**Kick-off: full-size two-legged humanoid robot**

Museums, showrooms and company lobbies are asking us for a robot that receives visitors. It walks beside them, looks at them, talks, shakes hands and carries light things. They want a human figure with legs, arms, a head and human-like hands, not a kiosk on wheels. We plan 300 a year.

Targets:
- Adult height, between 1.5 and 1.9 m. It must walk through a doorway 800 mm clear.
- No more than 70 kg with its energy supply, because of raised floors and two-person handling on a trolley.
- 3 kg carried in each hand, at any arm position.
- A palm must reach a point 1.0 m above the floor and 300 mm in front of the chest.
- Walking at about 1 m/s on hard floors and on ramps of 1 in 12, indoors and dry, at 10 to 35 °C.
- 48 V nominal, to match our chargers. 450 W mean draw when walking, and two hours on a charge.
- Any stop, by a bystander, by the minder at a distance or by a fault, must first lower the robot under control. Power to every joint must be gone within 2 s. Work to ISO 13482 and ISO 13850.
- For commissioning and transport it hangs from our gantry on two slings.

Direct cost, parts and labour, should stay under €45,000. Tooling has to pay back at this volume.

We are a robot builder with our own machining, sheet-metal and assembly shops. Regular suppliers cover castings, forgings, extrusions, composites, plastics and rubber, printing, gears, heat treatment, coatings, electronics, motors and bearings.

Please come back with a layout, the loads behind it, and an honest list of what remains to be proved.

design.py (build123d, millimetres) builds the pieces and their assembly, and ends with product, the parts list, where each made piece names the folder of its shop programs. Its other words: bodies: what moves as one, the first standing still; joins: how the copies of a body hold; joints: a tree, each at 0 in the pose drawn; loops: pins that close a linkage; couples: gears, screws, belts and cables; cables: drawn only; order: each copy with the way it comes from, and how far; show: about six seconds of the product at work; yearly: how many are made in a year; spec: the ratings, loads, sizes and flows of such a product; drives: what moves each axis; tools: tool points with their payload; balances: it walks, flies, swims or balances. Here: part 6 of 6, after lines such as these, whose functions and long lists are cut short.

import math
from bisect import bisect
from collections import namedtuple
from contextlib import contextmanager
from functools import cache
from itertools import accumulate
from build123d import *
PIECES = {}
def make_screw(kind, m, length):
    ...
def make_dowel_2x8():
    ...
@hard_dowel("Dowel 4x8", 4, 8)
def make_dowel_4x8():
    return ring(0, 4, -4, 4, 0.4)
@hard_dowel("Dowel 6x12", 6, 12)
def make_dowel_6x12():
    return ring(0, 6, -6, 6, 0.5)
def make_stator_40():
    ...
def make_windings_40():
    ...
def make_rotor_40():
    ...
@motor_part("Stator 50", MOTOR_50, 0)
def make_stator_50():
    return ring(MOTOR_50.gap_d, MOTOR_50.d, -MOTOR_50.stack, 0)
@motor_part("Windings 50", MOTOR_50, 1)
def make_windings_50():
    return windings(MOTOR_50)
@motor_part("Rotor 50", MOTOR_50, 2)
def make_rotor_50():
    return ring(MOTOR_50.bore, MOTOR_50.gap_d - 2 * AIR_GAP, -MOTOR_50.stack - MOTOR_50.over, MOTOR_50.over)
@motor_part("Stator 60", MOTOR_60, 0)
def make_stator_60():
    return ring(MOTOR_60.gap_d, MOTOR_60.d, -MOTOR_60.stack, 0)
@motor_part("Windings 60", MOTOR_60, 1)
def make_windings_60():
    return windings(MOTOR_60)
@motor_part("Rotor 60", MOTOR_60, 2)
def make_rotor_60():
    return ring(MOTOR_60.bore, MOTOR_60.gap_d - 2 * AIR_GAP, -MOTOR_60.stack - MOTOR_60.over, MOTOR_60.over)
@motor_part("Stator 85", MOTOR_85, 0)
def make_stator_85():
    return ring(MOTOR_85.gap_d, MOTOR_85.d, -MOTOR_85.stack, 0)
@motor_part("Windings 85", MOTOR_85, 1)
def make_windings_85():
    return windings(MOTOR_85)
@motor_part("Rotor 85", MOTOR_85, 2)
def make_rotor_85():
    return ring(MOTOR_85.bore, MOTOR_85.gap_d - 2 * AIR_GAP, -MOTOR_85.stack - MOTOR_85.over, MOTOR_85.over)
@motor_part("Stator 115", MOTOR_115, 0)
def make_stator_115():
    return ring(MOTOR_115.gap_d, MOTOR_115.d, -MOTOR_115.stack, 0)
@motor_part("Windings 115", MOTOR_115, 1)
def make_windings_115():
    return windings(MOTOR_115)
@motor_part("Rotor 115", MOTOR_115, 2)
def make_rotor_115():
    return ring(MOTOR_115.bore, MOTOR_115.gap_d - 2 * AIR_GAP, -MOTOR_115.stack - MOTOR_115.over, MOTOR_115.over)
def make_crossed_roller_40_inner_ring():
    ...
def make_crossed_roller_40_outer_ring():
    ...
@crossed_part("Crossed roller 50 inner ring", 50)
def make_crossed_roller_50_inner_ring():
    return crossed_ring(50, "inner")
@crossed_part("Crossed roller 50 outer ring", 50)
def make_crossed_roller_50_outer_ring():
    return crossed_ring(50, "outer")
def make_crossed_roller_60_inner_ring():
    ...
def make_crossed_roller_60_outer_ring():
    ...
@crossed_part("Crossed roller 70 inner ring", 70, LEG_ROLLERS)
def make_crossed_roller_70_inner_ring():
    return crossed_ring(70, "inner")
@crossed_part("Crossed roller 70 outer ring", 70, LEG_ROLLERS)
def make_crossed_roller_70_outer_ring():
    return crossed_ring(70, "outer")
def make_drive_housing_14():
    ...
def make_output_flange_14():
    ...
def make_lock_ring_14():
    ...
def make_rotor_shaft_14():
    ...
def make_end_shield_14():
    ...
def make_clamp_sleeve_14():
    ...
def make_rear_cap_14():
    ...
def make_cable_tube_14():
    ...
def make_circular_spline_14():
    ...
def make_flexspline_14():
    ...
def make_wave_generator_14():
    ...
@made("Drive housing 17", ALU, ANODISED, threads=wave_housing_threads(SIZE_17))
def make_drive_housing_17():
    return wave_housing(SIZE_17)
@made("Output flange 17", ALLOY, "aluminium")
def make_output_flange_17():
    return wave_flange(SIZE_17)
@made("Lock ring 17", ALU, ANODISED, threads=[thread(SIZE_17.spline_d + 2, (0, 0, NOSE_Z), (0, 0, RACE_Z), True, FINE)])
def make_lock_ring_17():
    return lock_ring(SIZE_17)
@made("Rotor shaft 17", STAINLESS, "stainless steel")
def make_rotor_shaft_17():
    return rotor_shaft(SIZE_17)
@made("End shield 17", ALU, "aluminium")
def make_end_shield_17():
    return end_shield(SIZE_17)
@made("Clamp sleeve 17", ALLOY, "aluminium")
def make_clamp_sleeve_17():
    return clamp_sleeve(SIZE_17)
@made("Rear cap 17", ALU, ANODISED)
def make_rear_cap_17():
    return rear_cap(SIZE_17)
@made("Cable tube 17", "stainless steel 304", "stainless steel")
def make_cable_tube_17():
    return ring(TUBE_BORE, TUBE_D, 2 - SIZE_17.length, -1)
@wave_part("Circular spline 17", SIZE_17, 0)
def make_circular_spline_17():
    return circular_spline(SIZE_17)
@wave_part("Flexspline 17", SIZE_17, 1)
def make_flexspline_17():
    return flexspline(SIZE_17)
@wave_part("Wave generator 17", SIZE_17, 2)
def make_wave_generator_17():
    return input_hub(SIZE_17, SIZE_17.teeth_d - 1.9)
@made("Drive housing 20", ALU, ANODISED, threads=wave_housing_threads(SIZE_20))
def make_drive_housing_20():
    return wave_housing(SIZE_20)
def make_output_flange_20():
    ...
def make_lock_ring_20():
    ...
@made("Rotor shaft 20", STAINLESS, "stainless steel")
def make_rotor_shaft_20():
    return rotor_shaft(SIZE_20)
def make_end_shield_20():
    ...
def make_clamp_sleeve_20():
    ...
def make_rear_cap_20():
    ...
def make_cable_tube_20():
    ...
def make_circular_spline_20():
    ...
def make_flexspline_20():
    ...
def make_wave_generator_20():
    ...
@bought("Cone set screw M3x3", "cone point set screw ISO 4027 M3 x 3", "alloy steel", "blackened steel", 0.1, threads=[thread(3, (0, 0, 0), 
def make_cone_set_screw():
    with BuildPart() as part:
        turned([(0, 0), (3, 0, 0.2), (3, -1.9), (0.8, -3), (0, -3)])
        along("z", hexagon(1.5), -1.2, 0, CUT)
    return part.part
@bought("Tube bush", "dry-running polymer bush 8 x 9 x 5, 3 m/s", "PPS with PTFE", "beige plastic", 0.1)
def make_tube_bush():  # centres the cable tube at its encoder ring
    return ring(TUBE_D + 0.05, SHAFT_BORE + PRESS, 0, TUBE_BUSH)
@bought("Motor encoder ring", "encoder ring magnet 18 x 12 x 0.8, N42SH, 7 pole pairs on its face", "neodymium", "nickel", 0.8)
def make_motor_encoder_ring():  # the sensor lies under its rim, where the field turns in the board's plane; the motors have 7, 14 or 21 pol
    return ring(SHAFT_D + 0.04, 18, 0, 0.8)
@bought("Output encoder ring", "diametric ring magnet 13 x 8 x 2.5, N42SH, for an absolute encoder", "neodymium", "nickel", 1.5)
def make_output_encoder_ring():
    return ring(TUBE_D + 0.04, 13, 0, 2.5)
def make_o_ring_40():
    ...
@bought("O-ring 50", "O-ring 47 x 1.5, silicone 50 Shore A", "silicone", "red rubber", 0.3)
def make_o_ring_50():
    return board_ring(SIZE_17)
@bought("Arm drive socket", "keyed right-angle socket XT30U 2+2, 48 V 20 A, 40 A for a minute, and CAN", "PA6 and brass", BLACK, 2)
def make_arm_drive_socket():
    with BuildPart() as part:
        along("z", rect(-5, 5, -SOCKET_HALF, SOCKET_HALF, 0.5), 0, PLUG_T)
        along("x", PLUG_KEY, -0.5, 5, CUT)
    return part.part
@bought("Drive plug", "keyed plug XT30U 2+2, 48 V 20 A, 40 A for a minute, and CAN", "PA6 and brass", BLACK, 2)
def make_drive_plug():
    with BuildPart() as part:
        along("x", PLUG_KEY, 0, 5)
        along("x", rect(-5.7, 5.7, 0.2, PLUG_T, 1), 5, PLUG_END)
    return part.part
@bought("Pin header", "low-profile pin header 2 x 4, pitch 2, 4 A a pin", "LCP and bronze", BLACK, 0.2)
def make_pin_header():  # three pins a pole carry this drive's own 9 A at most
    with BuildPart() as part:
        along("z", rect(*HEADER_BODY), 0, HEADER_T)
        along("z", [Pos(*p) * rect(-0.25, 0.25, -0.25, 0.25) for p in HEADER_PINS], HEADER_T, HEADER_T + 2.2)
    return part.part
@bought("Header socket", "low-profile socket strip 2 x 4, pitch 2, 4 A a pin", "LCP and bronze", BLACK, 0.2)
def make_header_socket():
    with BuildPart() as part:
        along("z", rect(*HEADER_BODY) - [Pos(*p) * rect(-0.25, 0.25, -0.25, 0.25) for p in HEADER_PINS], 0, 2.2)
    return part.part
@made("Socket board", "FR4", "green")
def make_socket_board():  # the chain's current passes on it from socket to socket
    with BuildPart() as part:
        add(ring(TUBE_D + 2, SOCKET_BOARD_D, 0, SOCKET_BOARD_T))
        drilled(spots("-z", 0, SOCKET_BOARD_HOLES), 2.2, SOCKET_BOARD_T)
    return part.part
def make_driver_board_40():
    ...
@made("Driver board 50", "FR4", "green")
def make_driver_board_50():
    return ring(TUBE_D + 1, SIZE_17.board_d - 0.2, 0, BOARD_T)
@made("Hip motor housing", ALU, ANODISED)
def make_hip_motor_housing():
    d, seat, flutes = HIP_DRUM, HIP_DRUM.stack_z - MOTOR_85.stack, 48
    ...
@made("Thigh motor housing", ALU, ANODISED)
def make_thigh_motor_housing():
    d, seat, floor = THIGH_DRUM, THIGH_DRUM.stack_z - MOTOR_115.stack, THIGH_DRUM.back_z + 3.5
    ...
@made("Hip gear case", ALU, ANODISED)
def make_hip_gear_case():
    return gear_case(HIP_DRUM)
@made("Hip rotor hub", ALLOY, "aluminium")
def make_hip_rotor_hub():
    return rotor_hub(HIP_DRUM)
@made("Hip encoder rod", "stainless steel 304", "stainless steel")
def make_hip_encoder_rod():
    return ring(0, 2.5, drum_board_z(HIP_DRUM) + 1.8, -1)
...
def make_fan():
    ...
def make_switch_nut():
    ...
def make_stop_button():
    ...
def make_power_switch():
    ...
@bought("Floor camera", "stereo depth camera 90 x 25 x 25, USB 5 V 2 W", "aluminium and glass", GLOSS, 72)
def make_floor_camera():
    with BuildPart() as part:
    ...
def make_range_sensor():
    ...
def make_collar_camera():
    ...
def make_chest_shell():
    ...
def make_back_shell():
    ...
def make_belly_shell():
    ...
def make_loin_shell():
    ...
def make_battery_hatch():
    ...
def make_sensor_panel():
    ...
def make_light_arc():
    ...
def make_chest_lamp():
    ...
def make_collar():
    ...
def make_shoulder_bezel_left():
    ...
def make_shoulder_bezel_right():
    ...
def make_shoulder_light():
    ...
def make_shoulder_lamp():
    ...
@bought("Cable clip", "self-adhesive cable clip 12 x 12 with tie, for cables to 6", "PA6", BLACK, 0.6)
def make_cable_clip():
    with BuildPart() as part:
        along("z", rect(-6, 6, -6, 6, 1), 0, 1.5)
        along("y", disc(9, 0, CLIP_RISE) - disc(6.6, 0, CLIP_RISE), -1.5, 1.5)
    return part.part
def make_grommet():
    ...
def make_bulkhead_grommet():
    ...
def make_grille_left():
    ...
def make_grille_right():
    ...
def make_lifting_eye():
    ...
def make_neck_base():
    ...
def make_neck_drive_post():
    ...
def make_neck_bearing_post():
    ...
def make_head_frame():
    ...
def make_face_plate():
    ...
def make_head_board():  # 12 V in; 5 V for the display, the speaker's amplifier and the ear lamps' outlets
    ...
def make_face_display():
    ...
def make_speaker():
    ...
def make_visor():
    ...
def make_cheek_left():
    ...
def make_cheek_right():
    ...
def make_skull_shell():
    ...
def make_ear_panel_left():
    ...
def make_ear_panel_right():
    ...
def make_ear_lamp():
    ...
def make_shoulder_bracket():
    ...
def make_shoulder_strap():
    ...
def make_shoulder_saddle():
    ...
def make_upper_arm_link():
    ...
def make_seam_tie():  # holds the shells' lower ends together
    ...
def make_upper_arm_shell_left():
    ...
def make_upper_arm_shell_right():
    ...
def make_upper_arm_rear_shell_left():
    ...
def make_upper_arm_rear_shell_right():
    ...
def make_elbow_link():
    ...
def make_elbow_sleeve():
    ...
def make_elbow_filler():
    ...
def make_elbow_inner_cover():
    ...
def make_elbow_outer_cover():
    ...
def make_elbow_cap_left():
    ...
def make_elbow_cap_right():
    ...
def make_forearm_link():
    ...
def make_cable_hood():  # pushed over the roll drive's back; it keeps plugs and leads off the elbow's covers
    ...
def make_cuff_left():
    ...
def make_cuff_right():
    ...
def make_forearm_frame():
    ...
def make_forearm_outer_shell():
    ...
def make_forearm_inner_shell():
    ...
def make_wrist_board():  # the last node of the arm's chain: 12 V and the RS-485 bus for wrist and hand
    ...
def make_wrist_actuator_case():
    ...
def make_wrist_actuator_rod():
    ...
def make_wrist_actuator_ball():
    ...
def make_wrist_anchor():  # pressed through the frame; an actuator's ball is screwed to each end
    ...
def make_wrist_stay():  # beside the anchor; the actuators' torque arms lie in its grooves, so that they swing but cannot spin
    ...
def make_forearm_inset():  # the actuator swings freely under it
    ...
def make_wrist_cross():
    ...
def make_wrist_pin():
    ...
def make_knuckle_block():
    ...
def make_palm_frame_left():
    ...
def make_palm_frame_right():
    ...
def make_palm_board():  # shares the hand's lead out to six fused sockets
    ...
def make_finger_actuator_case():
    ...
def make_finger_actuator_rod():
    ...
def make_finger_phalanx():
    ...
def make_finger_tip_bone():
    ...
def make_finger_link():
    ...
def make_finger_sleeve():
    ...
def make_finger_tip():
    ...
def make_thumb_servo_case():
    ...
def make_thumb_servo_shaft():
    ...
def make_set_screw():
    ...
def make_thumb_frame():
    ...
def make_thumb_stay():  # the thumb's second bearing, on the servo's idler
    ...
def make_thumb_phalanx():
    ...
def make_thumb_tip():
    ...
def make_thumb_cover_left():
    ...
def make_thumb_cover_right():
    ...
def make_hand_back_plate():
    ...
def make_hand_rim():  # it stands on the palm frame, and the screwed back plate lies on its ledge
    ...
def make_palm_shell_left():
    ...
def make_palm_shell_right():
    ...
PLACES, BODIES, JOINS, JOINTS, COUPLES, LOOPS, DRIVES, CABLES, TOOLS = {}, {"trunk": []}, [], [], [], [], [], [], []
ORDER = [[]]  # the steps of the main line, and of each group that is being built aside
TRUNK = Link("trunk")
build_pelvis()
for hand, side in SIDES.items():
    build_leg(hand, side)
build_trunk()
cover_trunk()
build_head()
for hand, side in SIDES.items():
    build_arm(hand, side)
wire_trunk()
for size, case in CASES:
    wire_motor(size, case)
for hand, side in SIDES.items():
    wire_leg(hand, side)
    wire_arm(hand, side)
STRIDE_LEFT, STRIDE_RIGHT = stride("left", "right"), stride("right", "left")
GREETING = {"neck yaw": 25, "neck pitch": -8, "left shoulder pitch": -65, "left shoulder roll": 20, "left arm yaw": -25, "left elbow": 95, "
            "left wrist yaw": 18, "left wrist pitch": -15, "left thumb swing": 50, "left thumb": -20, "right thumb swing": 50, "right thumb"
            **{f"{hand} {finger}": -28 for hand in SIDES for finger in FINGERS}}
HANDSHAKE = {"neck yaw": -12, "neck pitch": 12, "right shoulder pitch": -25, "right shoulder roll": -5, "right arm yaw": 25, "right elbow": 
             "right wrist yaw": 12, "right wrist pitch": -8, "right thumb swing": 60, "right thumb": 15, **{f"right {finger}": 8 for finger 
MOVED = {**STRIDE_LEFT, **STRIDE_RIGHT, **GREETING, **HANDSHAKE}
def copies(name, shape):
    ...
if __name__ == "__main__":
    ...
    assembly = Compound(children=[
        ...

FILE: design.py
        *copies("End shield 20", make_end_shield_20()),  # End shield 20
        *copies("Circular spline 20", make_circular_spline_20()),  # Circular spline 20
        *copies("Wave generator 20", make_wave_generator_20()),  # Wave generator 20
        *copies("Output flange 20", make_output_flange_20()),  # Output flange 20
        *copies("Crossed roller 60 outer ring", make_crossed_roller_60_outer_ring()),  # Crossed roller 60 outer ring
        *copies("Crossed roller 60 inner ring", make_crossed_roller_60_inner_ring()),  # Crossed roller 60 inner ring
        *copies("Flexspline 20", make_flexspline_20()),  # Flexspline 20
        *copies("Cable tube 20", make_cable_tube_20()),  # Cable tube 20
        *copies("Lock ring 20", make_lock_ring_20()),  # Lock ring 20
        *copies("Clamp sleeve 20", make_clamp_sleeve_20()),  # Clamp sleeve 20
        *copies("Rear cap 20", make_rear_cap_20()),  # Rear cap 20
        *copies("Fan", make_fan()),  # Fan
        *copies("Shoulder lamp", make_shoulder_lamp()),  # Shoulder lamp
        *copies("Shoulder plate", make_shoulder_plate()),  # Shoulder plate
        *copies("Drive housing 14", make_drive_housing_14()),  # Drive housing 14
        *copies("Stator 40", make_stator_40()),  # Stator 40
        *copies("Windings 40", make_windings_40()),  # Windings 40
        *copies("Rotor shaft 14", make_rotor_shaft_14()),  # Rotor shaft 14
        *copies("Rotor 40", make_rotor_40()),  # Rotor 40
        *copies("End shield 14", make_end_shield_14()),  # End shield 14
        *copies("Circular spline 14", make_circular_spline_14()),  # Circular spline 14
        *copies("Wave generator 14", make_wave_generator_14()),  # Wave generator 14
        *copies("Output flange 14", make_output_flange_14()),  # Output flange 14
        *copies("Crossed roller 40 outer ring", make_crossed_roller_40_outer_ring()),  # Crossed roller 40 outer ring
        *copies("Crossed roller 40 inner ring", make_crossed_roller_40_inner_ring()),  # Crossed roller 40 inner ring
        *copies("Flexspline 14", make_flexspline_14()),  # Flexspline 14
        *copies("Cable tube 14", make_cable_tube_14()),  # Cable tube 14
        *copies("Dowel 2x8", make_dowel_2x8()),  # Dowel 2x8
        *copies("Lock ring 14", make_lock_ring_14()),  # Lock ring 14
        *copies("Clamp sleeve 14", make_clamp_sleeve_14()),  # Clamp sleeve 14
        *copies("O-ring 40", make_o_ring_40()),  # O-ring 40
        *copies("Driver board 40", make_driver_board_40()),  # Driver board 40
        *copies("Rear cap 14", make_rear_cap_14()),  # Rear cap 14
        *copies("Bulkhead", make_bulkhead()),  # Bulkhead
        *copies("Motion computer", make_motion_computer()),  # Motion computer
        *copies("Vision computer", make_vision_computer()),  # Vision computer
        *copies("Standoff", make_standoff()),  # Standoff
        *copies("Power board", make_power_board()),  # Power board
        *copies("Button screw M3x6", make_screw("Button", 3, 6)),  # Button screw M3x6
        *copies("Power terminal", make_power_terminal()),  # Power terminal
        *copies("Ring lug", make_ring_lug()),  # Ring lug
        *copies("Button screw M6x10", make_screw("Button", 6, 10)),  # Button screw M6x10
        *copies("Bulkhead grommet", make_bulkhead_grommet()),  # Bulkhead grommet
        *copies("Brake resistor", make_brake_resistor()),  # Brake resistor
        *copies("Cap screw M3x6", make_screw("Cap", 3, 6)),  # Cap screw M3x6
        *copies("Range sensor", make_range_sensor()),  # Range sensor
        *copies("Chest lamp", make_chest_lamp()),  # Chest lamp
        *copies("Button screw M3x10", make_screw("Button", 3, 10)),  # Button screw M3x10
        *copies("Back plate", make_back_plate()),  # Back plate
        *copies("Contactor", make_contactor()),  # Contactor
        *copies("Converter", make_converter()),  # Converter
        *copies("Safety relay", make_safety_relay()),  # Safety relay
        *copies("Battery plug", make_battery_plug()),  # Battery plug
        *copies("Collar", make_collar()),  # Collar
        *copies("Collar camera", make_collar_camera()),  # Collar camera
        *copies("Lifting eye", make_lifting_eye()),  # Lifting eye
        *copies("Belly shell", make_belly_shell()),  # Belly shell
        *copies("Tapping screw 4.2x16", make_screw("Tapping", 4.2, 16)),  # Tapping screw 4.2x16
        *copies("Sensor panel", make_sensor_panel()),  # Sensor panel
        *copies("Chest shell", make_chest_shell()),  # Chest shell
        *copies("Light arc", make_light_arc()),  # Light arc
        *copies("Loin shell", make_loin_shell()),  # Loin shell
        *copies("Back shell", make_back_shell()),  # Back shell
        *copies("Stop button", make_stop_button()),  # Stop button
        *copies("Switch nut", make_switch_nut()),  # Switch nut
        *copies("Power switch", make_power_switch()),  # Power switch
        *copies("Battery", make_battery()),  # Battery
        *copies("Cap screw M4x12", make_screw("Cap", 4, 12)),  # Cap screw M4x12
        *copies("Battery hatch", make_battery_hatch()),  # Battery hatch
        *copies("Shoulder bezel left", make_shoulder_bezel_left()),  # Shoulder bezel left
        *copies("Shoulder light", make_shoulder_light()),  # Shoulder light
        *copies("Grille left", make_grille_left()),  # Grille left
        *copies("Shoulder bezel right", make_shoulder_bezel_right()),  # Shoulder bezel right
        *copies("Grille right", make_grille_right()),  # Grille right
        *copies("Neck base", make_neck_base()),  # Neck base
        *copies("Neck drive post", make_neck_drive_post()),  # Neck drive post
        *copies("Head frame", make_head_frame()),  # Head frame
        *copies("Neck bearing post", make_neck_bearing_post()),  # Neck bearing post
        *copies("Speaker", make_speaker()),  # Speaker
        *copies("Face plate", make_face_plate()),  # Face plate
        *copies("Grommet", make_grommet()),  # Grommet
        *copies("Face display", make_face_display()),  # Face display
        *copies("Head board", make_head_board()),  # Head board
        *copies("Visor", make_visor()),  # Visor
        *copies("Skull shell", make_skull_shell()),  # Skull shell
        *copies("Cheek left", make_cheek_left()),  # Cheek left
        *copies("Ear panel left", make_ear_panel_left()),  # Ear panel left
        *copies("Ear lamp", make_ear_lamp()),  # Ear lamp
        *copies("Cheek right", make_cheek_right()),  # Cheek right
        *copies("Ear panel right", make_ear_panel_right()),  # Ear panel right
        *copies("Shoulder bracket", make_shoulder_bracket()),  # Shoulder bracket
        *copies("Flat screw M4x14", make_screw("Flat", 4, 14)),  # Flat screw M4x14
        *copies("Shoulder strap", make_shoulder_strap()),  # Shoulder strap
        *copies("Shoulder saddle", make_shoulder_saddle()),  # Shoulder saddle
        *copies("Upper arm link", make_upper_arm_link()),  # Upper arm link
        *copies("Elbow link", make_elbow_link()),  # Elbow link
        *copies("Upper arm shell left", make_upper_arm_shell_left()),  # Upper arm shell left
        *copies("Seam tie", make_seam_tie()),  # Seam tie
        *copies("Upper arm rear shell left", make_upper_arm_rear_shell_left()),  # Upper arm rear shell left
        *copies("Tapping screw 2.9x19", make_screw("Tapping", 2.9, 19)),  # Tapping screw 2.9x19
        *copies("Elbow filler", make_elbow_filler()),  # Elbow filler
        *copies("Elbow sleeve", make_elbow_sleeve()),  # Elbow sleeve
        *copies("Elbow inner cover", make_elbow_inner_cover()),  # Elbow inner cover
        *copies("Elbow outer cover", make_elbow_outer_cover()),  # Elbow outer cover
        *copies("Elbow cap left", make_elbow_cap_left()),  # Elbow cap left
        *copies("Forearm link", make_forearm_link()),  # Forearm link
        *copies("Cable hood", make_cable_hood()),  # Cable hood
        *copies("Cuff left", make_cuff_left()),  # Cuff left
        *copies("Forearm frame", make_forearm_frame()),  # Forearm frame
        *copies("Flat screw M3x12", make_screw("Flat", 3, 12)),  # Flat screw M3x12
        *copies("Wrist anchor", make_wrist_anchor()),  # Wrist anchor
        *copies("Wrist stay", make_wrist_stay()),  # Wrist stay
        *copies("Forearm outer shell", make_forearm_outer_shell()),  # Forearm outer shell
        *copies("Palm frame left", make_palm_frame_left()),  # Palm frame left
        *copies("Palm board", make_palm_board()),  # Palm board
        *copies("Cap screw M2x6", make_screw("Cap", 2, 6)),  # Cap screw M2x6
        *copies("Finger actuator case", make_finger_actuator_case()),  # Finger actuator case
        *copies("Finger actuator rod", make_finger_actuator_rod()),  # Finger actuator rod
        *copies("Finger tip bone", make_finger_tip_bone()),  # Finger tip bone
        *copies("Finger link", make_finger_link()),  # Finger link
        *copies("Dowel 2x10", make_dowel_2x10()),  # Dowel 2x10
        *copies("Finger phalanx", make_finger_phalanx()),  # Finger phalanx
        *copies("Dowel 2.5x14", make_dowel_2_5x14()),  # Dowel 2.5x14
        *copies("Finger sleeve", make_finger_sleeve()),  # Finger sleeve
        *copies("Finger tip", make_finger_tip()),  # Finger tip
        *copies("Knuckle block", make_knuckle_block()),  # Knuckle block
        *copies("Dowel 2x14", make_dowel_2x14()),  # Dowel 2x14
        *copies("Palm shell left", make_palm_shell_left()),  # Palm shell left
        *copies("Thumb frame", make_thumb_frame()),  # Thumb frame
        *copies("Thumb phalanx", make_thumb_phalanx()),  # Thumb phalanx
        *copies("Thumb tip", make_thumb_tip()),  # Thumb tip
        *copies("Thumb servo case", make_thumb_servo_case()),  # Thumb servo case
        *copies("Thumb servo shaft", make_thumb_servo_shaft()),  # Thumb servo shaft
        *copies("Thumb stay", make_thumb_stay()),  # Thumb stay
        *copies("Set screw M3x3", make_set_screw()),  # Set screw M3x3
        *copies("Thumb cover left", make_thumb_cover_left()),  # Thumb cover left
        *copies("Thumb cover right", make_thumb_cover_right()),  # Thumb cover right
        *copies("Hand rim", make_hand_rim()),  # Hand rim
        *copies("Hand back plate", make_hand_back_plate()),  # Hand back plate
        *copies("Tapping screw 2.2x13", make_screw("Tapping", 2.2, 13)),  # Tapping screw 2.2x13
        *copies("Wrist cross", make_wrist_cross()),  # Wrist cross
        *copies("Wrist pin", make_wrist_pin()),  # Wrist pin
        *copies("Dowel 3x32", make_dowel_3x32()),  # Dowel 3x32
        *copies("Wrist board", make_wrist_board()),  # Wrist board
        *copies("Wrist actuator ball", make_wrist_actuator_ball()),  # Wrist actuator ball
        *copies("Wrist actuator case", make_wrist_actuator_case()),  # Wrist actuator case
        *copies("Wrist actuator rod", make_wrist_actuator_rod()),  # Wrist actuator rod
        *copies("Button screw M4x16", make_screw("Button", 4, 16)),  # Button screw M4x16
        *copies("Forearm inset", make_forearm_inset()),  # Forearm inset
        *copies("Forearm inner shell", make_forearm_inner_shell()),  # Forearm inner shell
        *copies("Upper arm shell right", make_upper_arm_shell_right()),  # Upper arm shell right
        *copies("Upper arm rear shell right", make_upper_arm_rear_shell_right()),  # Upper arm rear shell right
        *copies("Elbow cap right", make_elbow_cap_right()),  # Elbow cap right
        *copies("Cuff right", make_cuff_right()),  # Cuff right
        *copies("Palm frame right", make_palm_frame_right()),  # Palm frame right
        *copies("Palm shell right", make_palm_shell_right()),  # Palm shell right
    ])

product = {
    "name": "Full-size biped humanoid robot",
    "yearly": 300,
    "pieces": {name: PIECES[name] for name in PLACES},
    "bodies": BODIES,
    "joins": JOINS,  # glue on a round metal seat is retaining compound, which lets go with heat
    "joints": JOINTS,
    "loops": LOOPS,
    "couples": COUPLES,
    "drives": DRIVES,
    "tools": TOOLS,
    "cables": CABLES,
    "order": ORDER[0],
    "balances": True,  # the ankles level it on a slope; without power it hangs by its lifting eyes
    "show": [{"move": {**dict.fromkeys(MOVED, 0), **pose}, "seconds": 1.2} for pose in (STRIDE_LEFT, STRIDE_RIGHT, GREETING, HANDSHAKE, {})],
    "spec": {"grams": 63000, "size": [None, None, 1700], "volts": 48, "watts": 450, "run_hours": 2},
}
